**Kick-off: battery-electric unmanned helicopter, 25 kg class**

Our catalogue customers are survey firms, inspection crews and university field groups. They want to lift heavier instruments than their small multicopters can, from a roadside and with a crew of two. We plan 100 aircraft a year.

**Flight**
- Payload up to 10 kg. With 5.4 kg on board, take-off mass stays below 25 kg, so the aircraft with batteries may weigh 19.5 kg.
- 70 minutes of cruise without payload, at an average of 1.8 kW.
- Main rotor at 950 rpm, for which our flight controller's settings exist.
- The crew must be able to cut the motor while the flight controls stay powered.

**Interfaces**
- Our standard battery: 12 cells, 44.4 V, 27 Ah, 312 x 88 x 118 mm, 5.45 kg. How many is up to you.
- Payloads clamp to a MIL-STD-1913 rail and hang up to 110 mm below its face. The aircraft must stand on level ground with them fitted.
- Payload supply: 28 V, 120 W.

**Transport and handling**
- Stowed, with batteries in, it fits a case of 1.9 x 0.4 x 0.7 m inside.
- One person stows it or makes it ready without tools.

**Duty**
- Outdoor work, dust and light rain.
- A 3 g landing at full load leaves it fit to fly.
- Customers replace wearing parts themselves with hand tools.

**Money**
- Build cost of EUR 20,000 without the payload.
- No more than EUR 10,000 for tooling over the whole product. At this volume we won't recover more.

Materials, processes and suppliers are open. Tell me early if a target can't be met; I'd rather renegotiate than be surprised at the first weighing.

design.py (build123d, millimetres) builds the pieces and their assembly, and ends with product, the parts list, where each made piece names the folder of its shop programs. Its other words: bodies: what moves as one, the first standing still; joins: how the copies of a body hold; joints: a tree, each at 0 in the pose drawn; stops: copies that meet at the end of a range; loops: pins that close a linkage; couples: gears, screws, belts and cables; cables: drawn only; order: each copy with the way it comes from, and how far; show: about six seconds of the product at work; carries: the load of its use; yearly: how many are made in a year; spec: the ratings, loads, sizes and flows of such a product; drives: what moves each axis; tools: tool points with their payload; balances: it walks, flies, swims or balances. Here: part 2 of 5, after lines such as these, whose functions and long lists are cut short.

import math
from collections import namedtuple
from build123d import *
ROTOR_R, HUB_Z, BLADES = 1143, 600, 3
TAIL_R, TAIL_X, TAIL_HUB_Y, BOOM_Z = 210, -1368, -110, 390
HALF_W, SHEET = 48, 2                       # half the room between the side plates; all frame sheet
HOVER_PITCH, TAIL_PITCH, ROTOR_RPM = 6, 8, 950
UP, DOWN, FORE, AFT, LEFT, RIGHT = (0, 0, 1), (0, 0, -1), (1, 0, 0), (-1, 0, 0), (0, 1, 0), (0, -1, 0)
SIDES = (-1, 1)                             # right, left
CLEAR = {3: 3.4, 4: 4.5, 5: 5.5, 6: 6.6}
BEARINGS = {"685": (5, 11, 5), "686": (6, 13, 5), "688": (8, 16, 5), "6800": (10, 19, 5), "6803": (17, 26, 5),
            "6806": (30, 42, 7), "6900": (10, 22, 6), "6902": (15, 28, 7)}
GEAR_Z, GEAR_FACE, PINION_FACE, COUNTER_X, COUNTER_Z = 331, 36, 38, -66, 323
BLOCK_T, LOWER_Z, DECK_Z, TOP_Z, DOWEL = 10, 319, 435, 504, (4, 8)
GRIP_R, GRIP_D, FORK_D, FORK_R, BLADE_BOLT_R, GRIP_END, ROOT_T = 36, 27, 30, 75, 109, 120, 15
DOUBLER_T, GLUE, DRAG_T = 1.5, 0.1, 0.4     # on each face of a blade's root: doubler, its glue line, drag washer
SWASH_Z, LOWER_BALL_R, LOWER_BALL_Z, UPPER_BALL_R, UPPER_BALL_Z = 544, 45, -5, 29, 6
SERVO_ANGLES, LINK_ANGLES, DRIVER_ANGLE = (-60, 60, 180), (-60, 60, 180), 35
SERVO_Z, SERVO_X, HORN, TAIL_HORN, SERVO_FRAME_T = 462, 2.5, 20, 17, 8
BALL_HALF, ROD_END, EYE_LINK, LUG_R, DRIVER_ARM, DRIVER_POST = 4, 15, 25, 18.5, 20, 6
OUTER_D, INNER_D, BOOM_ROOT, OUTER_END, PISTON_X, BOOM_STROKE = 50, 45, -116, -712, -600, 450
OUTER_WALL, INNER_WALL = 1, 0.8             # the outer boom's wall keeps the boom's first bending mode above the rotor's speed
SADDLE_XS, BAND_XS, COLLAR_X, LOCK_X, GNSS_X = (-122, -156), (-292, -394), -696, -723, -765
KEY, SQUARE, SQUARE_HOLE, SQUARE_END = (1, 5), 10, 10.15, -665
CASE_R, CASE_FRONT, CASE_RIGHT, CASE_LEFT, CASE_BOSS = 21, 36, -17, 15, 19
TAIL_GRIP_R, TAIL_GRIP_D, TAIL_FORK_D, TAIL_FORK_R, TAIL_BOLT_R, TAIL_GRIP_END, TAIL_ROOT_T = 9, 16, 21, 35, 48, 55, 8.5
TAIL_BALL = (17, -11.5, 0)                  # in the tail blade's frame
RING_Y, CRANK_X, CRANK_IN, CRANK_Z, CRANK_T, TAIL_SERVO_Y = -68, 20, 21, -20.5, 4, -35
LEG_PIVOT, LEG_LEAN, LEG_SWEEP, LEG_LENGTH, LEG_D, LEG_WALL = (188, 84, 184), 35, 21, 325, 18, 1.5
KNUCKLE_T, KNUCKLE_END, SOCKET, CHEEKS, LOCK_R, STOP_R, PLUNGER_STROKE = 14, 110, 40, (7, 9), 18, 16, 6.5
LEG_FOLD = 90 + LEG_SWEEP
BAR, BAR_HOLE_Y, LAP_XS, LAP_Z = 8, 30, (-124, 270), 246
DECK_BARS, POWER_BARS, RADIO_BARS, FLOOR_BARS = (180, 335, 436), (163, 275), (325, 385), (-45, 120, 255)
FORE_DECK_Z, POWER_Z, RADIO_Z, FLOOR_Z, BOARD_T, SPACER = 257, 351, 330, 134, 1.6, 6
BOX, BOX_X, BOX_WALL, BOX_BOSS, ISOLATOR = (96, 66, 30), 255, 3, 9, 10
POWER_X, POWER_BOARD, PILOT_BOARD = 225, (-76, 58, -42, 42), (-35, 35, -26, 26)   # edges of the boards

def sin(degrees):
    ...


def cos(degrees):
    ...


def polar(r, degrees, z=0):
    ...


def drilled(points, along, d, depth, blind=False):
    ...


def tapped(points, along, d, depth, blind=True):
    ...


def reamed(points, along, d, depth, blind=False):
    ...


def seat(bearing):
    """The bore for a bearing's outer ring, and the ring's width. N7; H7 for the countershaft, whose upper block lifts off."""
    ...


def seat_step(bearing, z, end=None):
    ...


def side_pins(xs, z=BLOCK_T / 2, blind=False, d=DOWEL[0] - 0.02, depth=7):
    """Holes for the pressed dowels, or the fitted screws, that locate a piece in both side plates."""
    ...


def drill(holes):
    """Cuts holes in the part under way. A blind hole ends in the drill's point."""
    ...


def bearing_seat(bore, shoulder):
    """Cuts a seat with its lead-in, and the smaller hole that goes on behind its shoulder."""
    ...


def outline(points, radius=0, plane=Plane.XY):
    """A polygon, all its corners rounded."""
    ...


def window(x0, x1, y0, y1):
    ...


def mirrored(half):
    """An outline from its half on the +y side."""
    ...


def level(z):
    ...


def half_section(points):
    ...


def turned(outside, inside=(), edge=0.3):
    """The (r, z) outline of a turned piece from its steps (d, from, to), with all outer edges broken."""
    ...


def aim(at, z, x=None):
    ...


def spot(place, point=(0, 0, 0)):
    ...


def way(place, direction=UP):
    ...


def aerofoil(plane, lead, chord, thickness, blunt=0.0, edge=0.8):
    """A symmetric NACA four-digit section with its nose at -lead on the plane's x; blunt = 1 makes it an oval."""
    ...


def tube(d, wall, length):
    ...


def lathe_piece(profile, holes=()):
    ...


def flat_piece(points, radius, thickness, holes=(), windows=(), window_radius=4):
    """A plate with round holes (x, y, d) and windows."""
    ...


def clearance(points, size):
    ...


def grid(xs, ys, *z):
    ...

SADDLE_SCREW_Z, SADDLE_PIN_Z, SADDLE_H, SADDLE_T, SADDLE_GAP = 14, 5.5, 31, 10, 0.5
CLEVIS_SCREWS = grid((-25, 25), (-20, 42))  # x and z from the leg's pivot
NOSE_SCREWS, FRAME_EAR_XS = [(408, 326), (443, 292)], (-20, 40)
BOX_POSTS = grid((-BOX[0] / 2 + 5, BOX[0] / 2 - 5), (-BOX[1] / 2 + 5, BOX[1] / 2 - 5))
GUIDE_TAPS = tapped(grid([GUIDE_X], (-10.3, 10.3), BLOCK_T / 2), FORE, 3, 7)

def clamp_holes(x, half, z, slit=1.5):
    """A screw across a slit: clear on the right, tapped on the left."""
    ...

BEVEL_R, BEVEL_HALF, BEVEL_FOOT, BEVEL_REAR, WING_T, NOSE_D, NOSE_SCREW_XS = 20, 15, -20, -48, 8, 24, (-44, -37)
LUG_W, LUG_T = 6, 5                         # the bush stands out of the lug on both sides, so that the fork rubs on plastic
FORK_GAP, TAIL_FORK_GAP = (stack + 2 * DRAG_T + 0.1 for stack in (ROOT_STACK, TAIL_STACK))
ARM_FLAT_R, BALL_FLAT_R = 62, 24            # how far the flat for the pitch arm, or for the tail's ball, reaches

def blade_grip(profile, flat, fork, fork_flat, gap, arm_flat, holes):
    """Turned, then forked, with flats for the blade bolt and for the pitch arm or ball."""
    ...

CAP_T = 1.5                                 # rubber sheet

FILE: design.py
# blade stations: radius, nose ahead of the pitch axis, chord, thickness
MAIN_STATIONS = [(85, 21, 42, 21, 1), (146, 21, 42, 21, 1), (174, 21.5, 58, 15, 0.4), (204, 22, 75, 13, 0), (750, 22, 75, 9, 0), (1090, 22, 75, 9, 0), (ROTOR_R, 13, 50, 5.4, 0)]
TAIL_STATIONS = [(36, 11, 22, 16, 1), (70, 11, 22, 16, 1), (90, 17, 56, 6.2, 0), (195, 17, 56, 5.6, 0), (TAIL_R, 12, 42, 4.4, 0)]
ROOT_BUSH, TAIL_BUSH = (6.1, 8, 17.5), (4.1, 6, 11)   # shorter than the roots, so that the bolts clamp the doublers
BALANCE_AT, BALANCE_D, BALANCE_L, GROOVE_D = (780, -15.5, -0.6), 4.8, 300, 5
ROOT_SCREWS, TAIL_ROOT_SCREWS = grid([BLADE_BOLT_R + 24], (-6, 6), ROOT_T / 2), grid([TAIL_BOLT_R + 16], (-4.5, 4.5), TAIL_ROOT_T / 2)
MAIN_BOLT = drilled([(BLADE_BOLT_R, 0, ROOT_T / 2)], DOWN, ROOT_BUSH[1] + 0.1, ROOT_T) + drilled(ROOT_SCREWS, DOWN, 3.1, ROOT_T)
TAIL_BOLT = drilled([(TAIL_BOLT_R, 0, TAIL_ROOT_T / 2)], DOWN, TAIL_BUSH[1] + 0.1, TAIL_ROOT_T) + drilled(TAIL_ROOT_SCREWS, DOWN, 3.1, TAIL_ROOT_T)
TRIM_RS, TRIM_D, TRIM_FLOOR = (1020, 1050), 10, 1.5
TRIM_POCKETS = drilled(grid(TRIM_RS, [0], -ROOT_T / 2), UP, TRIM_D, ROOT_T / 2 + TRIM_FLOOR)


def root_corner(stations):
    return stations[0][0] + 0.6 * stations[0][1] - 1


def rotor_blade(stations, root, bolt):
    """Its span lies along x and its nose toward -y: it turns clockwise, seen from the side that it pulls to."""
    start, lead = stations[0][:2]
    with BuildPart() as blade:
        loft([aerofoil(Plane.YZ.offset(r), *section) for r, *section in stations], ruled=True)
        for side in SIDES:
            split(bisect_by=Plane((0, 0, side * root / 2), z_dir=(0, 0, side)), keep=Keep.BOTTOM)
        for side in SIDES:                  # the root's corners are cut back, so that the blade can lag and fold
            extrude(outline([(start - 1, side * 0.4 * lead), (root_corner(stations) + 2, side * (lead + 2)), (start - 1, side * (lead + 2))]), root, both=True, mode=Mode.SUBTRACT)
        drill(bolt)
    return blade.part


def rod_groove():
    with BuildSketch(Plane(Vector(BALANCE_AT) + (BALANCE_L / 2, 0, 0))) as groove:
        SlotCenterToCenter(BALANCE_L, GROOVE_D)
    return groove.sketch


def make_main_blade():
    """Laminated spruce, grooved under its nose for the balance rod."""
    with BuildPart() as blade:
        add(rotor_blade(MAIN_STATIONS, ROOT_T, MAIN_BOLT + TRIM_POCKETS))
        extrude(rod_groove(), -ROOT_T, mode=Mode.SUBTRACT)
        revolve(split(rod_groove(), Plane(BALANCE_AT, z_dir=LEFT), mode=Mode.PRIVATE), Axis(BALANCE_AT, FORE), 180, mode=Mode.SUBTRACT)
    return blade.part


def blade_section(start, length):
    """A length of the main blade's straight part."""
    return Solid.extrude(aerofoil(Plane.YZ.offset(start), *MAIN_STATIONS[4][1:]), (length, 0, 0))


def make_rod_potting():
    """It closes the groove over the balance rod, and ties the blade's nose to the rest"""
    with BuildPart() as potting:
        extrude(rod_groove(), -ROOT_T)
        add(blade_section(BALANCE_AT[0] - GROOVE_D, BALANCE_L + 2 * GROOVE_D), mode=Mode.INTERSECT)
        add(aim(BALANCE_AT, FORE) * make_balance_rod(), mode=Mode.SUBTRACT)
    return potting.part


def make_trim_weight():
    """Blades are sorted into sets by weight. Each is then trimmed to the set's moment about the bolt with up to 10 g of tungsten in these fillings"""
    with BuildPart() as weight:
        with BuildSketch(level(TRIM_FLOOR)):
            Circle(TRIM_D / 2)
        extrude(amount=-ROOT_T)
        add(blade_section(-TRIM_D, 2 * TRIM_D), mode=Mode.INTERSECT)
    return weight.part


def make_balance_rod():
    """Potted in the outer blade's nose, it brings the centre of mass there to 22% of the chord. With the thick inner blade, the second flap mode lies at 3.3 a turn
    and torsion at 4.4, and the blade doesn't flutter below 2000 rpm, where the motor can reach 1430"""
    with BuildPart() as rod:
        with BuildSketch():
            Circle(BALANCE_D / 2)
        extrude(amount=BALANCE_L)
    return rod.part


def make_root_doubler():
    """Glued to bare wood, and bolted through it."""
    holes = [(BLADE_BOLT_R, 0, ROOT_BUSH[1] + 0.2), *((x, y, 3.2) for x, y, _ in ROOT_SCREWS)]
    return flat_piece(mirrored([(143, 6), (135, 14), (99, 14), (93, 7)]), 4, DOUBLER_T, holes)


def make_tail_doubler():
    """Glued and bolted like the main blade's. The pair takes the 620 N of pull out of the wood over 900 mm2, and its screws stand 9 diameters from the wood's end"""
    holes = [(TAIL_BOLT_R, 0, TAIL_BUSH[1] + 0.2), *((x, y, 3.2) for x, y, _ in TAIL_ROOT_SCREWS)]
    return flat_piece(mirrored([(69, 9), (42, 9), (38, 5)]), 3, DOUBLER_T, holes)


# ---------------------------------------------------------------- swashplate and links
UPPER_FLAT, LOWER_FLAT = UPPER_BALL_R - BALL_HALF, LOWER_BALL_R - BALL_HALF
UPPER_RING = turned([(29.97, -8, -1), (34, -1, 2.5), (2 * UPPER_FLAT + 1, 2.5, 9.5)], [(25.97, -8, 4.5), (23.5, 4.5, 9.5)])
RACE_RING, RACE_GROOVE = (23.8, 26.8, 1.2), (26.8, -5.8, -4.5)   # snap ring SB 26 under the race, and its groove
UPPER_ANGLES = (*LINK_ANGLES, DRIVER_ANGLE)
UPPER_TAPS = [h for a in UPPER_ANGLES for h in tapped([polar(UPPER_FLAT, a, UPPER_BALL_Z)], polar(-1, a), 3, 6)]
LOWER_TAPS = [h for a in SERVO_ANGLES for h in tapped([polar(LOWER_FLAT, a, LOWER_BALL_Z)], polar(-1, a), 3, 7)]
SWASH_SEAT = reamed([(0, 0, -1)], DOWN, *seat("6806"))
RETAINER_TAPS = tapped([polar(23.8, a, -1) for a in SERVO_ANGLES], DOWN, 3, 8.5, blind=False)   # their washers lap the bearing's outer ring


def make_upper_swash_ring():
    with BuildPart() as ring:
        revolve(half_section(UPPER_RING), Axis.Z)
        revolve(half_section(window(0, RACE_GROOVE[0] / 2, *RACE_GROOVE[1:])), Axis.Z, mode=Mode.SUBTRACT)
        for angle in UPPER_ANGLES:
            with PolarLocations(UPPER_FLAT + 2, 1, angle):
                Box(4, 20, 30, mode=Mode.SUBTRACT)
        drill(UPPER_TAPS)
    return ring.part


def make_lower_swash_ring():
    with BuildPart() as ring:
        with BuildSketch(level(-9.5)) as plan:
            Circle(24)
            with PolarLocations(LOWER_FLAT - 10, 3, SERVO_ANGLES[0]):
                Rectangle(20, 7)
            fillet(plan.vertices().filter_by(lambda v: math.hypot(v.X, v.Y) < 30), 6)
        extrude(amount=8.5)
        bearing_seat(SWASH_SEAT[0], 1.5)
        drill(LOWER_TAPS + RETAINER_TAPS)
    return ring.part


GUIDE_T, GUIDE_SLOT = 4, (SWASH_Z + LOWER_BALL_Z - TOP_Z, 42, 7.6)
GUIDE_HOLES = drilled([(h.at.Y, h.at.Z, GUIDE_T) for h in GUIDE_TAPS], DOWN, CLEAR[3], GUIDE_T)
SLEEVE_L, ROLLER_L, ROLLER_AT = 16.5, 12, 2
GUIDE_SLEEVE = turned([(7, 0, 1), (4.97, 1, SLEEVE_L)], [(3.1, 0, SLEEVE_L)], 0.2)
GUIDE_ROLLER = turned([(GUIDE_SLOT[2] - 0.1, 0, ROLLER_L)], [(5.03, 0, ROLLER_L)])


def make_swash_guide():
    with BuildPart() as guide:
        extrude(outline([(-14, 0), (14, 0), (14, 11), (9.5, 20), (7, 69), (-7, 69), (-9.5, 20), (-14, 11)], 3.5), GUIDE_T)
        with BuildSketch():
            with Locations((0, GUIDE_SLOT[0])):
                SlotOverall(*GUIDE_SLOT[1:], rotation=90)
        extrude(amount=GUIDE_T, mode=Mode.SUBTRACT)
        drill(GUIDE_HOLES)
    return guide.part


def make_guide_sleeve():
    return lathe_piece(GUIDE_SLEEVE)


def make_guide_roller():
    """It runs in the guide's slot and floats between the sleeve's flange and a washer; at either end it still fills the slot's whole depth."""
    return lathe_piece(GUIDE_ROLLER)


FORK_W, FORK_SLOT, FORK_T, FORK_DEPTHS, LINK_PIN_HOLE = 12, LUG_W + 0.1, 7, (9.5, 7.5), 2.98   # a solid pin is pressed into the fork
DRIVER_HOLES = reamed(grid((0, DRIVER_ARM), [-FORK_W / 2], 0), LEFT, LINK_PIN_HOLE, FORK_W)


def make_driver_arm():
    with BuildPart() as arm:
        with BuildSketch(Plane.XZ):
            with Locations((DRIVER_ARM / 2, 0)):
                SlotCenterToCenter(DRIVER_ARM, FORK_T - 1)
        extrude(amount=FORK_W / 2, both=True)
        for x, depth in zip((0, DRIVER_ARM), FORK_DEPTHS):
            with Locations((x, 0)):
                Box(2 * depth, FORK_SLOT, FORK_T, mode=Mode.SUBTRACT)
        drill(DRIVER_HOLES)
    return arm.part


STUD, RELIEF = 7, 1.3
LINK_EYE = turned([(LUG_W, -3.5, EYE_LINK - ROD_END), (2.2, EYE_LINK - ROD_END, EYE_LINK - ROD_END + RELIEF), (3, EYE_LINK - ROD_END + RELIEF, EYE_LINK - ROD_END + STUD)], edge=0.4)
EYE_HOLE = reamed([(LUG_W / 2, 0, 0)], AFT, 3.03, LUG_W)


def make_link_eye():
    return lathe_piece(LINK_EYE, EYE_HOLE)


def link_rod(length):
    """The rod of a link that is so long between its balls; M3 at both ends, with thread lock. Half a turn of a rod end tracks a blade by half a degree."""
    body = length - 2 * ROD_END
    return turned([(3, -STUD, -RELIEF), (2.2, -RELIEF, 0), (4.5, 0, body), (2.2, body, body + RELIEF), (3, body + RELIEF, body + STUD)], edge=0.4)


SERVO_LINK, PITCH_LINK = 77, 54.5
SERVO_ROD, PITCH_ROD = link_rod(SERVO_LINK), link_rod(PITCH_LINK)


def make_servo_rod():
    return lathe_piece(SERVO_ROD)


def make_pitch_rod():
    return lathe_piece(PITCH_ROD)


SERVO_CASE, SERVO_EARS = (-10, 30, 20, 28), grid((-14, 34), (-5, 5))      # standard servo, holes on 48 x 10
FRAME_FOOT = SERVO_Z - DECK_Z - BLOCK_T
FRAME_EAR_TAPS = tapped([(x, y, 0) for x, y in SERVO_EARS], UP, 3, SERVO_FRAME_T, blind=False)
FRAME_FACE_TAPS = tapped(grid(FRAME_EAR_XS, [0], SERVO_FRAME_T), DOWN, 3, SERVO_FRAME_T, blind=False)
FRAME_FOOT_TAPS = tapped(grid(FRAME_EAR_XS, [FRAME_FOOT], SERVO_FRAME_T / 2), RIGHT, 3, 7)


def make_servo_frame():
    """Screwed by its face to a side plate, or by its foot to the middle block."""
    with BuildPart() as frame:
        extrude(outline(window(-24, 44, -14, FRAME_FOOT), 2), SERVO_FRAME_T)
        extrude(outline(window(SERVO_CASE[0] - 0.5, SERVO_CASE[1] + 0.5, -10.5, 10.5), 3.2), SERVO_FRAME_T, mode=Mode.SUBTRACT)
        drill(FRAME_EAR_TAPS + FRAME_FACE_TAPS + FRAME_FOOT_TAPS)
    return frame.part


# ---------------------------------------------------------------- boom; its turned pieces have z pointing aft
OUTER_BORE, INNER_BORE = OUTER_D - 2 * OUTER_WALL, INNER_D - 2 * INNER_WALL
PISTON_D, PISTON_L, RING_L = OUTER_BORE - 0.2, 14, 12
INNER_FRONT, INNER_END = PISTON_X - PISTON_L, TAIL_X + CASE_FRONT + 3.5   # its sawn end stays 0.5 off the tail housing's flange
INNER_HOLES = drilled([(0, INNER_D / 2, INNER_FRONT - LOCK_X + stroke) for stroke in (0, BOOM_STROKE)], RIGHT, 6.3, 3)   # the plunger finds it out and in
ROOT_SCREW_X, COLLAR_SCREW_X, CLOCK_HOLE, TAIL_SCREW_X = sum(SADDLE_XS) / 2, COLLAR_X - 8, 3.1, 45   # screws clock the tubes to the frame, the collar and the tail
OUTER_HOLES = drilled([(-OUTER_D / 2, 0, BOOM_ROOT - ROOT_SCREW_X)], FORE, CLOCK_HOLE, 3) + drilled([(OUTER_D / 2, 0, BOOM_ROOT - COLLAR_SCREW_X)], AFT, CLOCK_HOLE, 3)
TAIL_SCREW_ANGLES = (0, 120, 240)
INNER_HOLES += [h for a in TAIL_SCREW_ANGLES for h in drilled([polar(INNER_D / 2, a, INNER_FRONT - TAIL_X - TAIL_SCREW_X)], polar(-1, a), CLOCK_HOLE, 3)]
AFTWARD = Rot(0, -90, 0)                    # z aft, x up, y to the left


def on_boom(x):
    return Pos(x, 0, BOOM_Z) * AFTWARD


def make_outer_boom():
    with BuildPart() as boom:
        add(tube(OUTER_D, OUTER_WALL, BOOM_ROOT - OUTER_END))
        drill(OUTER_HOLES)
    return boom.part


def make_inner_boom():
    with BuildPart() as boom:
        add(tube(INNER_D, INNER_WALL, INNER_FRONT - INNER_END))
        drill(INNER_HOLES)
    return boom.part


ROOT_SLEEVE_D, ROOT_SLEEVE_BORE, ROOT_SLEEVE_LS = 53, OUTER_D + 0.15, (47, 70)   # its length to the taper, and in all
ROOT_SLEEVE = [(ROOT_SLEEVE_BORE / 2, 0), (ROOT_SLEEVE_D / 2 - 0.5, 0), (ROOT_SLEEVE_D / 2, 0.5), (ROOT_SLEEVE_D / 2, ROOT_SLEEVE_LS[0]),
               (ROOT_SLEEVE_D / 2 - 0.7, ROOT_SLEEVE_LS[1]), (ROOT_SLEEVE_BORE / 2, ROOT_SLEEVE_LS[1])]
ROOT_SLEEVE_HOLE = drilled([(-ROOT_SLEEVE_D / 2, 0, BOOM_ROOT - ROOT_SCREW_X)], FORE, CLEAR[3], 4)


def make_boom_sleeve():
    """Bored to suit the outer boom and bonded over its root, it makes the wall 2.4 thick under both saddles"""
    return lathe_piece(ROOT_SLEEVE, ROOT_SLEEVE_HOLE)


SADDLE_CLAMP_Y = 31
SADDLE_SIDES = [h for side in SIDES for h in tapped([(SADDLE_SCREW_Z, side * HALF_W, SADDLE_T / 2)], (0, -side, 0), 5, 9.5)]
SADDLE_PINS = side_pins([SADDLE_PIN_Z], SADDLE_T / 2, blind=True)
SADDLE_CLEAR = drilled([(SADDLE_H - 10, SADDLE_CLAMP_Y, SADDLE_T / 2)], AFT, CLEAR[4], SADDLE_H - 10)
SADDLE_TAP = tapped([(SADDLE_GAP, -SADDLE_CLAMP_Y, SADDLE_T / 2)], FORE, 4, 11)


def make_boom_saddle():
    """Two alike halves clamp the boom's sleeve; their bolts take 2 N m, which closes the bore by less than 0.06. The lower ones are dowelled to the side plates"""
    with BuildPart() as saddle:
        with BuildSketch() as plan:
            add(outline(mirrored([(SADDLE_H, 12), (SADDLE_H - 10, 26), (SADDLE_H - 10, HALF_W), (SADDLE_GAP, HALF_W)])))
            fillet(plan.vertices().filter_by(lambda v: abs(v.Y) < 30), 5.5)
            Circle(ROOT_SLEEVE_D / 2, mode=Mode.SUBTRACT)
        extrude(amount=SADDLE_T)
        drill(SADDLE_SIDES + SADDLE_PINS + SADDLE_CLEAR + SADDLE_TAP)
    return saddle.part


BAND_T, EYE_R, EYE_D = 10, 31, 8
BAND_EYE = drilled([(0, -EYE_R, BAND_T)], DOWN, EYE_D, BAND_T)
BAND_HOLES = clamp_holes(-34, 6, BAND_T / 2)


def make_boom_band():
    """A clamp band. The leads of the antenna and the tail servo run through its lined eye, a quarter turn from the slit."""
    with BuildPart() as band:
        with BuildSketch() as plan:
            Circle(OUTER_D / 2 + 1.8)
            with Locations((-31, 0)):
                Rectangle(13, 12)
            with Locations((0, -EYE_R)):
                Circle(EYE_D / 2 + 1.8)
            fillet(plan.vertices().filter_by(lambda v: abs(math.hypot(v.X, v.Y) - OUTER_D / 2 - 1.8) < 0.01 and v.X < 10), 3.2)
        extrude(amount=BAND_T)
        Cylinder(OUTER_D / 2, 3 * BAND_T, mode=Mode.SUBTRACT)
        Box(40, 3, 3 * BAND_T, align=(Align.MAX, Align.CENTER, Align.CENTER), mode=Mode.SUBTRACT)
        drill(BAND_HOLES + BAND_EYE)
    return band.part


# Shaft housings: z runs from the apex of their bevel gear
PINION_BACK, PINION_PIN, MITRE_BACK, MITRE_PIN = 28, 22, 22, 17
ROOT_Z, SKIRT_END = COUNTER_X - BOOM_ROOT, COUNTER_X - PISTON_X - BOOM_STROKE
TAKE_OFF_SEATS, TAIL_SEATS, SKIRT_D = (PINION_BACK, 50), (MITRE_BACK, 44), OUTER_BORE - 0.2
TAKE_OFF_HOUSING = turned([(NOSE_D - 0.02, PINION_BACK, -BEVEL_REAR), (OUTER_D, -BEVEL_REAR, ROOT_Z), (SKIRT_D, ROOT_Z, SKIRT_END)],
                          [seat_step("688", PINION_BACK), (13, PINION_BACK + 5, TAKE_OFF_SEATS[1]), seat_step("688", TAKE_OFF_SEATS[1]), (43, TAKE_OFF_SEATS[1] + 5, SKIRT_END)], 0.5)
NOSE_TAPS = tapped([(-NOSE_D / 2, 0, -x) for x in NOSE_SCREW_XS], FORE, 3, 6, blind=False)
SKIRT_TAP = tapped([(-SKIRT_D / 2, 0, COUNTER_X - ROOT_SCREW_X)], FORE, 3, 3, blind=False)
TAIL_HOUSING = turned([(25.97, MITRE_BACK, CASE_FRONT), (INNER_D, CASE_FRONT, CASE_FRONT + 3), (INNER_BORE - 0.1, CASE_FRONT + 3, 59)],
                      [seat_step("688", MITRE_BACK), (13, MITRE_BACK + 5, TAIL_SEATS[1]), seat_step("688", TAIL_SEATS[1]), (40, TAIL_SEATS[1] + 5, 59)])
CASE_SCREW_X = 31
TAIL_HOUSING_TAPS = [h for side in SIDES for h in tapped([(side * 13, 0, CASE_SCREW_X)], (-side, 0, 0), 3, 7, blind=False)]
TAIL_BOOM_TAPS = [h for a in TAIL_SCREW_ANGLES for h in tapped([polar((INNER_BORE - 0.1) / 2, a, TAIL_SCREW_X)], polar(-1, a), 3, 6)]
TAKE_OFF_NOSE = 12
TAKE_OFF_SHAFT = turned([(8, TAKE_OFF_NOSE, TAKE_OFF_SEATS[1] + 5), (10.4, TAKE_OFF_SEATS[1] + 5, 63), (7.95, 63, 87)])
TAKE_OFF_PINS = reamed([(4, 0, PINION_PIN), (4, 0, 77)], AFT, 3, 8)
SQUARE_FRONT = COUNTER_X - 63
SQUARE_PIN = reamed([(SQUARE / 2, 0, 14)], AFT, 3, SQUARE)
TORQUE_FLOAT = 1.5                          # the tail housing alone holds the torque tube endwise; the sleeve's shoulder stands this far off its bearing
TORQUE_D, TORQUE_WALL, SLEEVE_X = 20, 0.6, PISTON_X - 18 - TORQUE_FLOAT
TORQUE_PLUG = TORQUE_D - 2 * TORQUE_WALL - 0.1
PISTON = turned([(PISTON_D, 0, PISTON_L), (INNER_BORE - 0.1, PISTON_L, 30)], [(37, 0, 20), (22, 20, 25), seat_step("6803", 25)], 0.5)
STOP_RING = turned([(PISTON_D, 0, RING_L)], [(INNER_D + 0.1, 0, RING_L)])
SPLINE_BORE, SPLINE_CONE = 10.1, (7.5, 4.5)   # the cone leads the square shaft in
SPLINE_SLEEVE = [(SPLINE_CONE[0], 0), (8.2, 0), (8.5, 0.3), (8.5, 12), (TORQUE_D / 2 - 0.1, 12), (TORQUE_D / 2 - 0.1, 14), (TORQUE_PLUG / 2, 14), (TORQUE_PLUG / 2, 29.7),
                 (TORQUE_PLUG / 2 - 0.3, 30), (SPLINE_BORE / 2, 30), (SPLINE_BORE / 2, SPLINE_CONE[1])]
INPUT_SHAFT = turned([(8, 8, 49), (10.4, 49, 51), (TORQUE_D, 51, 53), (TORQUE_PLUG, 53, 69)])
INPUT_PIN = reamed([(4, 0, MITRE_PIN)], AFT, 3, 8)
TORQUE_FRONT, TORQUE_END = SLEEVE_X - 14, TAIL_X + 53
LOCK_D, LOCK_FLAT, LOCK_BOSS, LOCK_L, LOCK_EAR, LOCK_SLIT, CROSS_SLIT = 56, 27.3, 32.3, 36, (15, 40), 3, (2, -10)   # ears: thickness, reach; cross slit: width, floor
KEY_L, KEYWAY_W, KEYWAY_R = BOOM_STROKE + 16, KEY[1] + 0.3, INNER_D / 2 + KEY[0] + 0.3
LOCK_STEP, LOCK_SCREW_Y = COLLAR_X - OUTER_END, -34.5
LOCK_BORES = drilled([(0, 0, 0)], UP, OUTER_D + 0.04, LOCK_STEP) + drilled([(0, 0, 0)], UP, INNER_D + 0.1, LOCK_L)
SHELF_TAPS = tapped([(LOCK_FLAT, 0, COLLAR_X - x) for x in (COLLAR_SCREW_X, LOCK_X)], AFT, 3, 5, blind=False)   # the front screw's tip enters the outer boom
LOCK_TAP = tapped([(0, LOCK_BOSS, COLLAR_X - LOCK_X)], RIGHT, 10, 11, blind=False)
LOCK_SCREWS, EAR_T = ((4, COLLAR_X - COLLAR_SCREW_X), (5, COLLAR_X - LOCK_X)), (LOCK_EAR[0] - LOCK_SLIT) / 2
LOCK_CLEAR = [h for d, z in LOCK_SCREWS for h in drilled([(LOCK_EAR[0] / 2, LOCK_SCREW_Y, z)], AFT, CLEAR[d], EAR_T)]
LOCK_THREADS = [h for d, z in LOCK_SCREWS for h in tapped([(-LOCK_EAR[0] / 2, LOCK_SCREW_Y, z)], FORE, d, EAR_T + LOCK_SLIT, blind=False)]
GNSS_HOLES = grid((-14, 14), [0])


def make_take_off_housing():
    """Its nose is seated in the bevel case, up to the flange; the outer boom slides over its skirt."""
    return lathe_piece(TAKE_OFF_HOUSING, NOSE_TAPS + SKIRT_TAP)


def make_take_off_shaft():
    return lathe_piece(TAKE_OFF_SHAFT, TAKE_OFF_PINS)


def make_square_shaft():
    """It slides in the spline sleeve, so that the tail stays driven while the boom telescopes."""
    with BuildPart() as shaft:
        with BuildSketch():
            RectangleRounded(SQUARE, SQUARE, 1)
            Rectangle(SQUARE - 2, SQUARE - 2, mode=Mode.SUBTRACT)
        extrude(amount=SQUARE_FRONT - SQUARE_END)
        drill(SQUARE_PIN)
    return shaft.part


def make_boom_key():
    """Bonded under the inner boom, it runs in the lock collar's keyway and keeps the tail upright"""
    with BuildPart() as key:
        with BuildSketch():
            Rectangle(*KEY)
        extrude(amount=KEY_L)
    return key.part


def make_boom_piston():
    """Piston and stop ring are turned to suit the outer boom's bore."""
    return lathe_piece(PISTON)


def make_stop_ring():
    return lathe_piece(STOP_RING)


def make_spline_sleeve():
    with BuildPart() as sleeve:
        revolve(half_section(SPLINE_SLEEVE), Axis.Z)
        with BuildSketch():
            RectangleRounded(SQUARE_HOLE, SQUARE_HOLE, 0.8)
        extrude(amount=30, mode=Mode.SUBTRACT)
    return sleeve.part


def make_torque_tube():
    return tube(TORQUE_D, TORQUE_WALL, TORQUE_FRONT - TORQUE_END)


def make_input_shaft():
    return lathe_piece(INPUT_SHAFT, INPUT_PIN)


def make_tail_housing():
    return lathe_piece(TAIL_HOUSING, TAIL_HOUSING_TAPS + TAIL_BOOM_TAPS)


def lock_collar_body():
    with BuildPart() as collar:
        with BuildSketch() as plan:
            Circle(LOCK_D / 2)
            add(outline(window(-8, 8, 0, LOCK_BOSS)))                               # boss for the plunger
            add(outline(window(-LOCK_EAR[0] / 2, LOCK_EAR[0] / 2, -LOCK_EAR[1], 0)))
            fillet(plan.vertices().filter_by(lambda v: 20 < abs(v.Y) < 30), 5.2)
            add(outline(window(LOCK_FLAT, LOCK_D, -20, 20)), mode=Mode.SUBTRACT)    # flat for the antenna shelf
        extrude(amount=LOCK_L)
        drill(LOCK_BORES)
    return collar.part


def make_lock_collar():
    """Slit along and across: a screw clamps its front on the outer boom, a hand knob its rear on the inner one"""
    with BuildPart() as collar:
        add(lock_collar_body())
        Box(LOCK_SLIT, 2 * LOCK_EAR[1], 3 * LOCK_L, align=(Align.CENTER, Align.MAX, Align.CENTER), mode=Mode.SUBTRACT)
        extrude(outline(window(-LOCK_D, LOCK_D, -LOCK_D, CROSS_SLIT[1]), plane=level(LOCK_STEP)), CROSS_SLIT[0], mode=Mode.SUBTRACT)
        Box(KEYWAY_R, KEYWAY_W, 3 * LOCK_L, align=(Align.MAX, Align.CENTER, Align.CENTER), mode=Mode.SUBTRACT)
        drill(SHELF_TAPS + LOCK_TAP + LOCK_CLEAR + LOCK_THREADS)
    return collar.part


def make_antenna_shelf():
    holes = grid((COLLAR_SCREW_X, LOCK_X), [0]) + [(GNSS_X + x, y) for x, y in GNSS_HOLES]
    return flat_piece(mirrored([(COLLAR_X - 3, 8), (-732, 8), (-748, 20), (-786, 20)]), 4, SHEET, clearance(holes, 3))


# fin rows: height, nose, chord, thickness, bluntness. Sleeve rows: x, half width, below and above the boom's axis
FIN_ROWS = [(3, -770, 60, 8, 0), (305, -557, 147, 18, 0)]
FILLET_ROWS = [(305, -557, 147, 24, 0.4), (330, -539, 158, 24, 0.4), (350, -519, 176, 26, 0.3), (366, -494, 200, 33, 0.15), (382, -478, 214, 44, 0)]
SLEEVE_ROWS = [(COLLAR_X, 29, 29, 38), (-640, 31, 30, 42), (-572, 31, 30, 44), (-510, 29.5, 29, 38), (-470, 27, 27, 27)]
TENON, TENON_RAKE, FIN_EDGE = (-660, -580, 40, 14), 20, 2.5   # from, to, depth, thickness
FIN_BOLTS, FIN_BOSS, SHOE_H = [(-636, 320), (-598, 320)], 13, 18
SHOE_BOLT, SHOE_BOSS = (-787, 11), 7.7      # x and z; half the length under its head


def tenon_outline(play=0):
    top = FIN_ROWS[1][0]
    return [(TENON[0] - play, top), (TENON[1] + play, top), (TENON[1] + play, top + TENON[2] + play), (TENON[0] + TENON_RAKE - play, top + TENON[2] + play)]


FIN_HOLES = drilled([(x, z, TENON[3] / 2) for x, z in FIN_BOLTS], DOWN, CLEAR[4], TENON[3]) + drilled([(*SHOE_BOLT, TENON[3] / 2)], DOWN, CLEAR[3], TENON[3])


def make_fin():
    """The rear leg, bolted into its fairing. It lies flat: x as in the aircraft, y up."""
    with BuildPart() as fin:
        loft([aerofoil(Plane((0, z, 0), x_dir=AFT, z_dir=LEFT), *row, edge=FIN_EDGE) for z, *row in FIN_ROWS], ruled=True)
        with BuildSketch():
            add(outline(tenon_outline()))
            with Locations(*grid(TENON[:2], [FIN_ROWS[1][0] + 3.2])):   # room for the cutter at the tenon's shoulders
                Circle(3.2, mode=Mode.SUBTRACT)
        extrude(amount=TENON[3] / 2, both=True)
        drill(FIN_HOLES)
    return fin.part


def fin_section(z, wall):
    """The fin's section at this height, so much larger all round."""
    share = (z - FIN_ROWS[0][0]) / (FIN_ROWS[1][0] - FIN_ROWS[0][0])
    _, nose, chord, thickness, _ = (a + (b - a) * share for a, b in zip(*FIN_ROWS))
    return aerofoil(Plane((0, 0, z), x_dir=AFT, z_dir=UP), nose + 1.5 * wall, chord + 3 * wall, thickness + 2.2 * wall, 0.1 * wall, FIN_EDGE + 2.4 * wall)


def make_fin_shoe():
    """It takes the wear of landing"""
    with BuildPart() as shoe:
        loft([fin_section(z, 2) for z in (0, SHOE_H)])
        with BuildSketch(Plane.XZ), Locations(SHOE_BOLT):
            Circle(4.5)
        extrude(amount=SHOE_BOSS, both=True)
        loft([fin_section(z, 0.25) for z in (FIN_ROWS[0][0], SHOE_H)], mode=Mode.SUBTRACT)
        drill(drilled([(SHOE_BOLT[0], SHOE_BOSS, SHOE_BOLT[1])], RIGHT, CLEAR[3], 2 * SHOE_BOSS))
    return shoe.part


def sleeve_sections(rows, wall=0):
    return [Plane.YZ.offset(x) * Pos(0, BOOM_Z + (above - below) / 2) * Face(Wire([Edge.make_ellipse(half - wall, (above + below) / 2 - wall)])) for x, half, below, above in rows]


LEAD_WAYS = {side: ((-465, side * 17, BOOM_Z + 21.5), (-700, side * 3.5, BOOM_Z + 33)) for side in SIDES}
FAIRING_SCREW, FAIRING_BOSS = (-645, 15), 31.7   # x, degrees above level; radius under the head
FAIRING_HOLES = [h for side in SIDES for out in [Vector(0, side * cos(FAIRING_SCREW[1]), sin(FAIRING_SCREW[1]))]
                 for h in drilled([Vector(FAIRING_SCREW[0], 0, BOOM_Z) + out * FAIRING_BOSS], -out, 2.3, FAIRING_BOSS - OUTER_D / 2)]


def make_fin_fairing():
    """Bonded to the outer boom; a screw in each side centres it there."""
    with BuildPart() as fairing:
        loft(sleeve_sections(SLEEVE_ROWS))
        loft([aerofoil(Plane((0, 0, z), x_dir=AFT, z_dir=UP), *row, edge=FIN_EDGE) for z, *row in FILLET_ROWS])
        inside = [(COLLAR_X + 16, 29.5, 29.2, 39), *SLEEVE_ROWS[1:3], (-515, 29.6, 29, 38.6)]
        loft(sleeve_sections(inside, 1.5), mode=Mode.SUBTRACT)
        hollow = [(z, nose - 7, chord - 45, thickness - 5, blunt) for z, nose, chord, thickness, blunt in FILLET_ROWS[2:4]] + [(376, -520, 130, 30, 0)]
        loft([aerofoil(Plane((0, 0, z), x_dir=AFT, z_dir=UP), *row, edge=FIN_EDGE) for z, *row in hollow], ruled=True, mode=Mode.SUBTRACT)
        for hole in FAIRING_HOLES:
            with BuildSketch(Plane(hole.at, z_dir=hole.along)):
                Circle(4)
            extrude(amount=hole.depth)
        drill(drilled([(-460, 0, BOOM_Z)], AFT, OUTER_D + 0.3, 250) + FAIRING_HOLES)
        with BuildSketch(Plane.XZ), Locations(*FIN_BOLTS):
            Circle(6)
        extrude(amount=FIN_BOSS, both=True)
        extrude(outline(tenon_outline(0.4), plane=Plane.XZ), TENON[3] / 2 + 0.2, both=True, mode=Mode.SUBTRACT)
        drill(drilled([(x, FIN_BOSS, z) for x, z in FIN_BOLTS], RIGHT, CLEAR[4], 2 * FIN_BOSS))
        with Locations((COLLAR_X, -26.6, BOOM_Z)):   # this tongue lies in the lock collar's slit, and sets the fin upright
            Box(10, 2.6, LOCK_SLIT - 0.5)
        for front, rear in LEAD_WAYS.values():
            drill(drilled([front], AFT, 5, 70) + drilled([rear], FORE, 5, 30))
    return fairing.part


# ---------------------------------------------------------------- tail unit; the case has its origin at the apex of the mitre gears
COVER_SCREW_R, CHAMBER_D, LEFT_BEARING_Y = 17.5, 28, 12
COVER_SCREWS = [polar(COVER_SCREW_R, a) for a in (60, 180, 300)]
COVER_TAPS = tapped([(x, CASE_RIGHT, z) for x, z, _ in COVER_SCREWS], LEFT, 3, 6)
CASE_CLEAR = [h for side in SIDES for h in drilled([(CASE_SCREW_X, 0, side * CASE_R)], (0, 0, -side), CLEAR[3], 9)]
BRACKET_TAP = tapped([(CASE_SCREW_X - 9, -13, -CASE_R)], UP, 3, 6)
BRACKET_T = 4
CASE_SIDE_BORES = [h for y, d, depth in ((CASE_RIGHT, CHAMBER_D, LEFT_BEARING_Y - CASE_RIGHT), (LEFT_BEARING_Y, *seat("686")), (LEFT_BEARING_Y + 5, 10, 0.8)) for h in drilled([(0, y, 0)], LEFT, d, depth)]
CASE_FRONT_BORES = drilled([(CASE_FRONT, 0, 0)], AFT, 26, CASE_FRONT - MITRE_BACK + 1) + drilled([(MITRE_BACK - 1, 0, 0)], AFT, 23, MITRE_BACK - 7)
TAIL_COVER = turned([(CHAMBER_D - 0.03, 15, -CASE_RIGHT), (2 * CASE_R, -CASE_RIGHT, 20), (24, 20, 29)],
                    [(18, 15, MITRE_BACK - 0.5), seat_step("688", MITRE_BACK - 0.5, MITRE_BACK + 5), (13, MITRE_BACK + 5, 29)])
COVER_HOLES = drilled([(x, y, 20) for x, y, _ in COVER_SCREWS], DOWN, CLEAR[3], 3)
TAIL_SHAFT_STEPS = [(6, -LEFT_BEARING_Y - 5, -LEFT_BEARING_Y), (8, -LEFT_BEARING_Y, -TAIL_HUB_Y + 7)]
TAIL_SHAFT = turned(TAIL_SHAFT_STEPS)
TAIL_SHAFT_PINS = reamed([(0, 4, MITRE_PIN), (0, 4, -TAIL_HUB_Y)], RIGHT, 3, 8)

def make_tail_case():
    with BuildPart() as case:
        with BuildSketch(Plane.XZ.offset(-CASE_LEFT)):
            Circle(CASE_R)
            Rectangle(CASE_FRONT, 2 * CASE_R, align=(Align.MIN, Align.CENTER))
        extrude(amount=CASE_LEFT - CASE_RIGHT)
        with BuildSketch(Plane.XZ.offset(-CASE_BOSS)):
            Circle(10)
        extrude(amount=CASE_BOSS - CASE_LEFT)
        drill(CASE_SIDE_BORES + CASE_FRONT_BORES + COVER_TAPS + CASE_CLEAR + BRACKET_TAP)
    return case.part


def make_tail_cover():
    return lathe_piece(TAIL_COVER, COVER_HOLES)


def make_tail_shaft():
    return lathe_piece(TAIL_SHAFT, TAIL_SHAFT_PINS)


TAIL_OUTER_R, TAIL_THRUST_R, TAIL_SPINDLE_END, TAIL_GRIP_FLAT, TAIL_FORK_FLAT = 20, 25.5, 29.5, 7.5, 9.3
TAIL_HUB = turned([(5, -TAIL_SPINDLE_END, -TAIL_GRIP_R), (6.8, -TAIL_GRIP_R, -8), (14, -8, 8), (6.8, 8, TAIL_GRIP_R), (5, TAIL_GRIP_R, TAIL_SPINDLE_END)], edge=0.2)
TAIL_HUB_TAPS = [h for end in SIDES for h in tapped([(0, 0, end * TAIL_SPINDLE_END)], (0, 0, -end), 3, 8.5)]
TAIL_HUB_CROSS = reamed([(0, 7, 0)], RIGHT, 8.01, 14) + reamed([(7, 0, 0)], AFT, 3, 14)
TAIL_GRIP = turned([(TAIL_GRIP_D, TAIL_GRIP_R, TAIL_FORK_R - 4), (TAIL_FORK_D, TAIL_FORK_R - 4, TAIL_GRIP_END)],
                   [seat_step("685", TAIL_GRIP_R), (8, TAIL_GRIP_R + 5, TAIL_OUTER_R), seat_step("685", TAIL_OUTER_R), (12.2, TAIL_OUTER_R + 5, TAIL_GRIP_END)])
TAIL_GRIP_BOLT = drilled([(0, TAIL_FORK_FLAT, TAIL_BOLT_R)], RIGHT, 4.1, 2 * TAIL_FORK_FLAT)
TAIL_GRIP_TAP = tapped([(-TAIL_GRIP_FLAT, 0, TAIL_BALL[0])], FORE, 3, 4.5, blind=False)


def make_tail_hub():
    return lathe_piece(TAIL_HUB, TAIL_HUB_TAPS + TAIL_HUB_CROSS)


def make_tail_grip():
    """The blade's root fills the fork, which is wider than the bore; the bolt's plain shank is in double shear."""
    return blade_grip(TAIL_GRIP, TAIL_GRIP_FLAT, TAIL_FORK_R, TAIL_FORK_FLAT, TAIL_FORK_GAP, BALL_FLAT_R, TAIL_GRIP_BOLT + TAIL_GRIP_TAP)


def make_tail_cap():
    """Glued into the grip's bore, over the pivot screw."""
    return lathe_piece([(0, 0), (6.05, 0), (6.05, CAP_T), (0, CAP_T)])


def make_tail_blade():
    """Laminated spruce, with doublers and a bush at its bolt. The pair stalls at 37 N, where the rotor's peak torque asks 29."""
    return rotor_blade(TAIL_STATIONS, TAIL_ROOT_T, TAIL_BOLT)


# Slider, yoke and bellcrank: heights are measured inboard from the tail hub
YOKE_Z = EYE_LINK - TAIL_BALL[1] * sin(TAIL_PITCH)
YOKE_PIN = (TAIL_BALL[0], TAIL_BALL[1] * cos(TAIL_PITCH))
RING_Z, RING_T, RING_DROP = RING_Y - TAIL_HUB_Y, 7, 14.5
SLIDER = turned([(9.97, YOKE_Z - FORK_T / 2, YOKE_Z + FORK_T / 2), (12.6, YOKE_Z + FORK_T / 2, RING_Z - 2.5), (9.97, RING_Z - 2.5, RING_Z + 2.5)], [(8.03, YOKE_Z - FORK_T / 2, RING_Z + 2.5)], 0.2)
YOKE_BORE = reamed([(0, 0, FORK_T / 2)], DOWN, 10, FORK_T)
YOKE_HOLES = [h for end in SIDES for h in reamed([(end * (YOKE_PIN[0] + FORK_W / 2), end * YOKE_PIN[1], 0)], (-end, 0, 0), LINK_PIN_HOLE, FORK_W)]
RING_SEAT = reamed([(0, 0, RING_T / 2)], DOWN, BEARINGS["6800"][1] + 0.03, RING_T - 1)
RING_TAP = tapped([(0, -RING_DROP, 0)], LEFT, 3, 5.5, blind=False)
CRANK_HOLES = reamed([(0, 0, CRANK_T)], DOWN, 5.03, CRANK_T) + reamed([(-CRANK_X, 0, CRANK_T)], DOWN, 5.53, CRANK_T) + tapped([(0, CRANK_IN, CRANK_T)], DOWN, 3, CRANK_T, blind=False)
CRANK_BUSH = turned([(8, 0, 0.5), (5, 0.5, CRANK_T + 0.6)], [(3.1, 0, CRANK_T + 0.6)], 0.1)
CRANK_TAP = tapped([(CRANK_X, RING_Y, BRACKET_T)], DOWN, 3, BRACKET_T, blind=False)


def make_pitch_slider():
    return lathe_piece(SLIDER)


def make_pitch_yoke():
    x, y = YOKE_PIN
    half = [(x + FORK_W / 2, y - 3.5), (x + FORK_W / 2, 0), (4, 8)], [(x - FORK_W / 2, -8), (x - FORK_W / 2, y - 3.5)]
    with BuildPart() as yoke:
        with BuildSketch() as plan:
            add(outline([*half[0], *((-u, -v) for u, v in half[1] + half[0]), *half[1]]))
            fillet(plan.vertices().filter_by(lambda v: abs(v.Y) < 9), 2.05)
            with Locations((x, y), (-x, -y)):
                RectangleRounded(FORK_SLOT, 12, 2.05, mode=Mode.SUBTRACT)
        extrude(amount=FORK_T / 2, both=True)
        drill(YOKE_BORE + YOKE_HOLES)
    return yoke.part


def make_slider_ring():
    with BuildPart() as ring:
        with BuildSketch() as plan:
            Circle(12)
            with Locations((0, -RING_DROP / 2)):
                Rectangle(7, RING_DROP)
            fillet(plan.vertices().filter_by(lambda v: -13 < v.Y < -5), 2.05)
        extrude(amount=RING_T / 2, both=True)
        bearing_seat(RING_SEAT[0], 1.5)
        drill(RING_TAP)
    return ring.part


def make_bellcrank():
    with BuildPart() as crank:
        with BuildSketch() as plan:
            SlotCenterPoint((-CRANK_X / 2, 0), (0, 0), 9)
            SlotCenterPoint((0, CRANK_IN / 2), (0, 0), 8)
            fillet(plan.vertices().filter_by(lambda v: -5 < v.X < -3 and 4 < v.Y < 5), 3.5)
        extrude(amount=CRANK_T)
        drill(CRANK_HOLES)
    return crank.part


def make_crank_bush():
    return lathe_piece(CRANK_BUSH)


def make_crank_bracket():
    with BuildPart() as bracket:
        add(flat_piece([(CASE_FRONT, 6), (24, 6), (15, -12), (14, RING_Y - 5), (26, RING_Y - 5), (CASE_FRONT, -20)], 4, BRACKET_T,
                       clearance([(CASE_SCREW_X, 0), tuple(BRACKET_TAP[0].at)], 3)))
        drill(CRANK_TAP)
    return bracket.part


PUSHROD_SKEW = RING_Y + CRANK_IN - (TAIL_SERVO_Y - TAIL_HORN)
TAIL_SERVO_PLACE = Pos(CRANK_X + math.sqrt(PITCH_LINK ** 2 - PUSHROD_SKEW ** 2), TAIL_SERVO_Y, CRANK_Z + 14.5) * Rot(180, 0, 0)
TAIL_SERVO_HOLES = drilled([spot(TAIL_SERVO_PLACE, (x, y, -2.5)) for x, y in SERVO_EARS], UP, 2.3, 9)


def make_servo_saddle():
    """Bonded to the inner boom"""
    x, z = TAIL_SERVO_PLACE.position.X, TAIL_SERVO_PLACE.position.Z + 2.5
    with BuildPart() as saddle:
        with BuildSketch(Plane.YZ.offset(x + SERVO_EARS[0][0] - 4)):
            Circle(INNER_D / 2 + 2)
            with Locations((-22, 0)):
                Rectangle(20, 40, mode=Mode.INTERSECT)
            add(outline(window(TAIL_SERVO_Y - 13, -15, z, z + 9)))
            Circle(INNER_D / 2 + 0.15, mode=Mode.SUBTRACT)
        extrude(amount=SERVO_EARS[-1][0] - SERVO_EARS[0][0] + 8)
        extrude(outline(window(x + SERVO_CASE[0] - 0.3, x + SERVO_CASE[1] + 0.3, TAIL_SERVO_Y - 10.3, TAIL_SERVO_Y + 10.3), 2), 20, both=True, mode=Mode.SUBTRACT)
        drill(TAIL_SERVO_HOLES)
    return saddle.part


# ---------------------------------------------------------------- legs
LEG_PLANE = Rot(-LEG_LEAN, 0, 0)            # the leg swings in its xy plane; the left leg is drawn
CLEVIS_BACK, CLEVIS_FOOT, SLOT_HALF = HALF_W + 2 * SHEET - LEG_PIVOT[1], 4, KNUCKLE_T / 2 + 0.1
CHEEK_BOTTOM, CHEEK_TOP = (SLOT_HALF + cheek for cheek in CHEEKS)   # the upper cheek takes the landing
CHEEK_HALF, CHEEK_END, SLOT_END, CLEVIS_HALF, HINGE_PIN = 15, 26, -29.5, 31, KNUCKLE_T + sum(CHEEKS)
CLEVIS_CLEAR = drilled([(x, CLEVIS_BACK + CLEVIS_FOOT, z) for x, z in CLEVIS_SCREWS], RIGHT, CLEAR[4], CLEVIS_FOOT)
HINGE_DOWN = way(LEG_PLANE, DOWN)
CLEVIS_PINS = [h for y, d in ((0, 7.98), (-STOP_R, 6)) for h in reamed([spot(LEG_PLANE, (0, y, CHEEK_TOP))], HINGE_DOWN, d, CHEEK_BOTTOM + CHEEK_TOP)]
CLEVIS_BORES = [h._replace(depth=h.depth + 4) for h in CLEVIS_PINS]   # on through the fillet under the lower cheek
CLEVIS_TAP = tapped([spot(LEG_PLANE, (0, LOCK_R, CHEEK_TOP))], HINGE_DOWN, 10, CHEEKS[1], blind=False)   # the plunger's nose ends flush with the cheek


def make_leg_clevis():
    face = CLEVIS_BACK + CLEVIS_FOOT
    leaning = lambda m, n: tuple(spot(LEG_PLANE, (0, m, n)))[1:]
    at_foot = lambda n: leaning((face - n * sin(LEG_LEAN)) / cos(LEG_LEAN), n)
    side = [(CLEVIS_BACK, -27), (face, -27), at_foot(-CHEEK_BOTTOM), leaning(CHEEK_END, -CHEEK_BOTTOM), leaning(CHEEK_END, -SLOT_HALF), leaning(SLOT_END, -SLOT_HALF), leaning(SLOT_END, SLOT_HALF),
            leaning(CHEEK_END, SLOT_HALF), leaning(CHEEK_END, CHEEK_TOP), at_foot(CHEEK_TOP), (face, 49), (CLEVIS_BACK, 49)]
    with BuildPart() as clevis:
        with BuildSketch(Plane.YZ) as cheeks:
            add(outline(side))
            corners = [at_foot(-CHEEK_BOTTOM), at_foot(CHEEK_TOP), leaning(SLOT_END, -SLOT_HALF), leaning(SLOT_END, SLOT_HALF)]
            fillet(cheeks.vertices().filter_by(lambda v: any(math.dist((v.X, v.Y), c) < 0.01 for c in corners)), 5.3)
        extrude(amount=CHEEK_HALF, both=True)
        extrude(outline(window(CLEVIS_BACK, face, -27, 49), plane=Plane.YZ), CLEVIS_HALF, both=True)
        drill(CLEVIS_CLEAR + CLEVIS_BORES + CLEVIS_TAP)
    return clevis.part


KNUCKLE_R, SHANK, SHANK_X, STOP_SLOT = 23.5, 22, 34, 6.3
KNUCKLE_HOLES = drilled([(0, 0, KNUCKLE_T / 2)], DOWN, 8.1, KNUCKLE_T) + drilled([polar(LOCK_R, a, KNUCKLE_T / 2) for a in (LEG_SWEEP, -90)], DOWN, 6.3, KNUCKLE_T)
KNUCKLE_SOCKET = drilled([(KNUCKLE_END, 0, 0)], AFT, LEG_D + 0.1, SOCKET)


def make_leg_knuckle():
    """The ends of its curved slot meet the stop pin; the plunger drops into one hole when open, into the other when folded."""
    short = math.degrees((STOP_SLOT - 6) / 2 / STOP_R)
    with BuildPart() as knuckle:
        with BuildSketch() as plan:
            Circle(KNUCKLE_R)
            Rectangle(KNUCKLE_END, SHANK, align=(Align.MIN, Align.CENTER))
            fillet(plan.vertices().filter_by(lambda v: 10 < v.X < 30), 10)
            with BuildLine() as path:
                CenterArc((0, 0), STOP_R, 90 + short, LEG_FOLD - 2 * short)
            SlotArc(path.edge(), STOP_SLOT, mode=Mode.SUBTRACT)
        extrude(amount=KNUCKLE_T / 2, both=True)
        extrude(outline(window(SHANK_X, KNUCKLE_END, -SHANK / 2, SHANK / 2)), SHANK / 2, both=True)
        extrude(outline(window(SHANK_X + 6, KNUCKLE_END - SOCKET - 4, -6.5, 6.5), 3.5), SHANK, both=True, mode=Mode.SUBTRACT)
        drill(KNUCKLE_HOLES + KNUCKLE_SOCKET)
    return knuckle.part


ANKLE, TOE, FOOT_SCREW = 12, 50, 24         # the foot's screw stands so far from the leg's end
LEG_TUBE_START = KNUCKLE_END - SOCKET
LEG_PLACE = Pos(*LEG_PIVOT) * LEG_PLANE * Rot(0, 0, 90 - LEG_SWEEP)
FOOT_AT = spot(LEG_PLACE, (LEG_LENGTH, 0, 0))


def make_leg_tube():
    with BuildPart() as leg_tube:
        add(tube(LEG_D, LEG_WALL, LEG_LENGTH - ANKLE - LEG_TUBE_START))
        drill(drilled([(LEG_D / 2, 0, LEG_LENGTH - FOOT_SCREW - LEG_TUBE_START)], AFT, CLEAR[3], 3))
    return leg_tube.part


def make_left_foot():
    """Its origin lies on the floor under the leg's end; the toe turns up and out."""
    end, along = Vector(0, 0, FOOT_AT.Z), way(LEG_PLACE, FORE)
    toe = [(-4, 9, 0, 13), (8, 10, 0, 11), (20, 9.5, 0, 6.5), (36, 8, 1.5, 6), (TOE, 5, 5, 8.5)]   # y, half width, under side, upper side
    with BuildPart() as foot:
        with BuildSketch(Plane(end, z_dir=-along)):
            Circle(LEG_D / 2)
        extrude(amount=ANKLE)
        with BuildSketch(Plane(end - along * ANKLE, z_dir=-along)):
            Circle(LEG_D / 2 - LEG_WALL - 0.15)
        extrude(amount=24)
        with Locations(end):
            Sphere(LEG_D / 2 - 0.2)
        loft([outline(window(-half, half, low, high), 1.5, Plane.XZ.offset(-y)) for y, half, low, high in toe], ruled=True)
        out = way(LEG_PLACE, LEFT)          # a screw through the leg tube holds the foot
        drill(drilled([end - along * FOOT_SCREW + out * (LEG_D / 2)], -out, 2.3, 10, blind=True))
    return foot.part


def make_right_foot():
    with BuildPart() as foot:
        add(make_left_foot())
        mirror(about=Plane.XZ, mode=Mode.REPLACE)
    return foot.part


# ---------------------------------------------------------------- avionics
PILOT_HOLES = grid((PILOT_BOARD[0] + 4, PILOT_BOARD[1] - 4), (PILOT_BOARD[2] + 4, PILOT_BOARD[3] - 4))
POWER_HOLES = grid([x - POWER_X for x in POWER_BARS], (-BAR_HOLE_Y, BAR_HOLE_Y))
PORT_Z, PORT_YS, GASKET_T, LID_STOP = 20.5, (-11, 11), 3, (6, 2)   # the lid squeezes its foam gasket by a third, down to four stops
# where the leads plug into the boards
TERMINALS = {"right plus": (35, -8), "right minus": (35, -23), "left plus": (35, 8), "left minus": (35, 23),   # M5, for ring lugs
             "motor plus 1": (6, -16), "motor plus 2": (6, 22), "motor minus 1": (50, -8), "motor minus 2": (50, 8)}
LUG_TURNS = dict(zip(TERMINALS, (180, -90, 180, 90, 0, 0, -90, 90)))   # the side on which each lug's barrel stands, from the front
TERMINAL, LUG = (12, 6), (10, 1, 9.5, 5.6, 12)   # terminal: width, height. Lug: ring, sheet, reach to the barrel's axis, barrel, height
TERMINAL_PITCH = 4.435                      # of a REDCUBE terminal's pins
TERMINAL_PINS = [(i * TERMINAL_PITCH, j * TERMINAL_PITCH) for i in (-1, 0, 1) for j in (-1, 0, 1) if i or j]
POWER_PLUGS = {**TERMINALS, "autopilot": (-34, -36), "payload": (-18, 36), "throttle": (-49, 36), "rotor speed": (8, -36.5),
               **{name: (-70.5, y) for name, y in (("right swash servo", -18), ("rear swash servo", -6), ("tail servo", 6), ("left swash servo", 18))}}
PILOT_PLUGS = {"power board": (-25, -11), "GNSS": (-25, 3), "lidar": (-25, 13.5), "radio": (25, -11), "payload": (25, 11)}
LID_Z, LID_T = BOX[2] + LID_STOP[1], 1.5
LID_TAPS = tapped([(x, y, LID_Z) for x, y in BOX_POSTS], DOWN, 3, 7.5)
FOOT_TAPS = tapped([(x, y, 0) for x, y in BOX_POSTS], UP, 3, 7)
PILOT_TAPS = tapped([(x, y, BOX_BOSS) for x, y in PILOT_HOLES], DOWN, 3, 5)
PORT_TAPS = [h for end in SIDES for h in tapped(grid([end * BOX[0] / 2], PORT_YS, PORT_Z), (-end, 0, 0), 12, BOX_WALL + 1, blind=False)]
VENT_TAP = tapped([(0, BOX[1] / 2, PORT_Z)], RIGHT, 6, BOX_WALL, blind=False)   # the barometer breathes through it
BOX_OUTLINE = window(-BOX[0] / 2, BOX[0] / 2, -BOX[1] / 2, BOX[1] / 2)


def box_room():
    x, y = BOX[0] / 2 - BOX_WALL - 1, BOX[1] / 2 - BOX_WALL
    return [(u * p, v * q) for p, q, turn in ((1, 1, 1), (-1, 1, -1), (-1, -1, 1), (1, -1, -1)) for u, v in [(x, y - 9), (x - 6, y - 7), (x - 8, y)][::turn]]


def make_avionics_box():
    with BuildPart() as box:
        extrude(outline(BOX_OUTLINE, 5), BOX[2])
        extrude(outline(box_room(), 3.2, level(BOX_BOSS)), BOX[2], mode=Mode.SUBTRACT)
        x, y = PILOT_HOLES[-1]
        well = [(u * p, v * q) for p, q, turn in ((1, 1, 1), (-1, 1, -1), (-1, -1, 1), (1, -1, -1)) for u, v in [(x + 11, y - 4), (x - 4, y - 4), (x - 4, y + 6)][::turn]]
        extrude(outline(well, 3.2, level(2)), BOX_BOSS, mode=Mode.SUBTRACT)
        with BuildSketch(level(BOX[2])), Locations(*BOX_POSTS):
            Circle(LID_STOP[0] / 2)
        extrude(amount=LID_STOP[1])
        drill(LID_TAPS + FOOT_TAPS + PILOT_TAPS + PORT_TAPS + VENT_TAP)
    return box.part


def make_box_gasket():
    """Closed-cell EPDM, drawn at its free thickness."""
    return flat_piece(BOX_OUTLINE, 5, GASKET_T, [(x, y, LID_STOP[0] + 0.1) for x, y in BOX_POSTS], [box_room()], 3.2)


def make_box_lid():
    return flat_piece(BOX_OUTLINE, 5, LID_T, clearance(BOX_POSTS, 3))


def circuit_board(edges, holes, terminals=()):
    holes = [(x, y, 3.2) for x, y in holes] + [(x, y, 5.3) for x, y in terminals] + [(x + u, y + v, 1.85) for x, y in terminals for u, v in TERMINAL_PINS]
    return flat_piece(window(*edges), 3, BOARD_T, holes)


def make_autopilot_board():
    return circuit_board(PILOT_BOARD, PILOT_HOLES)
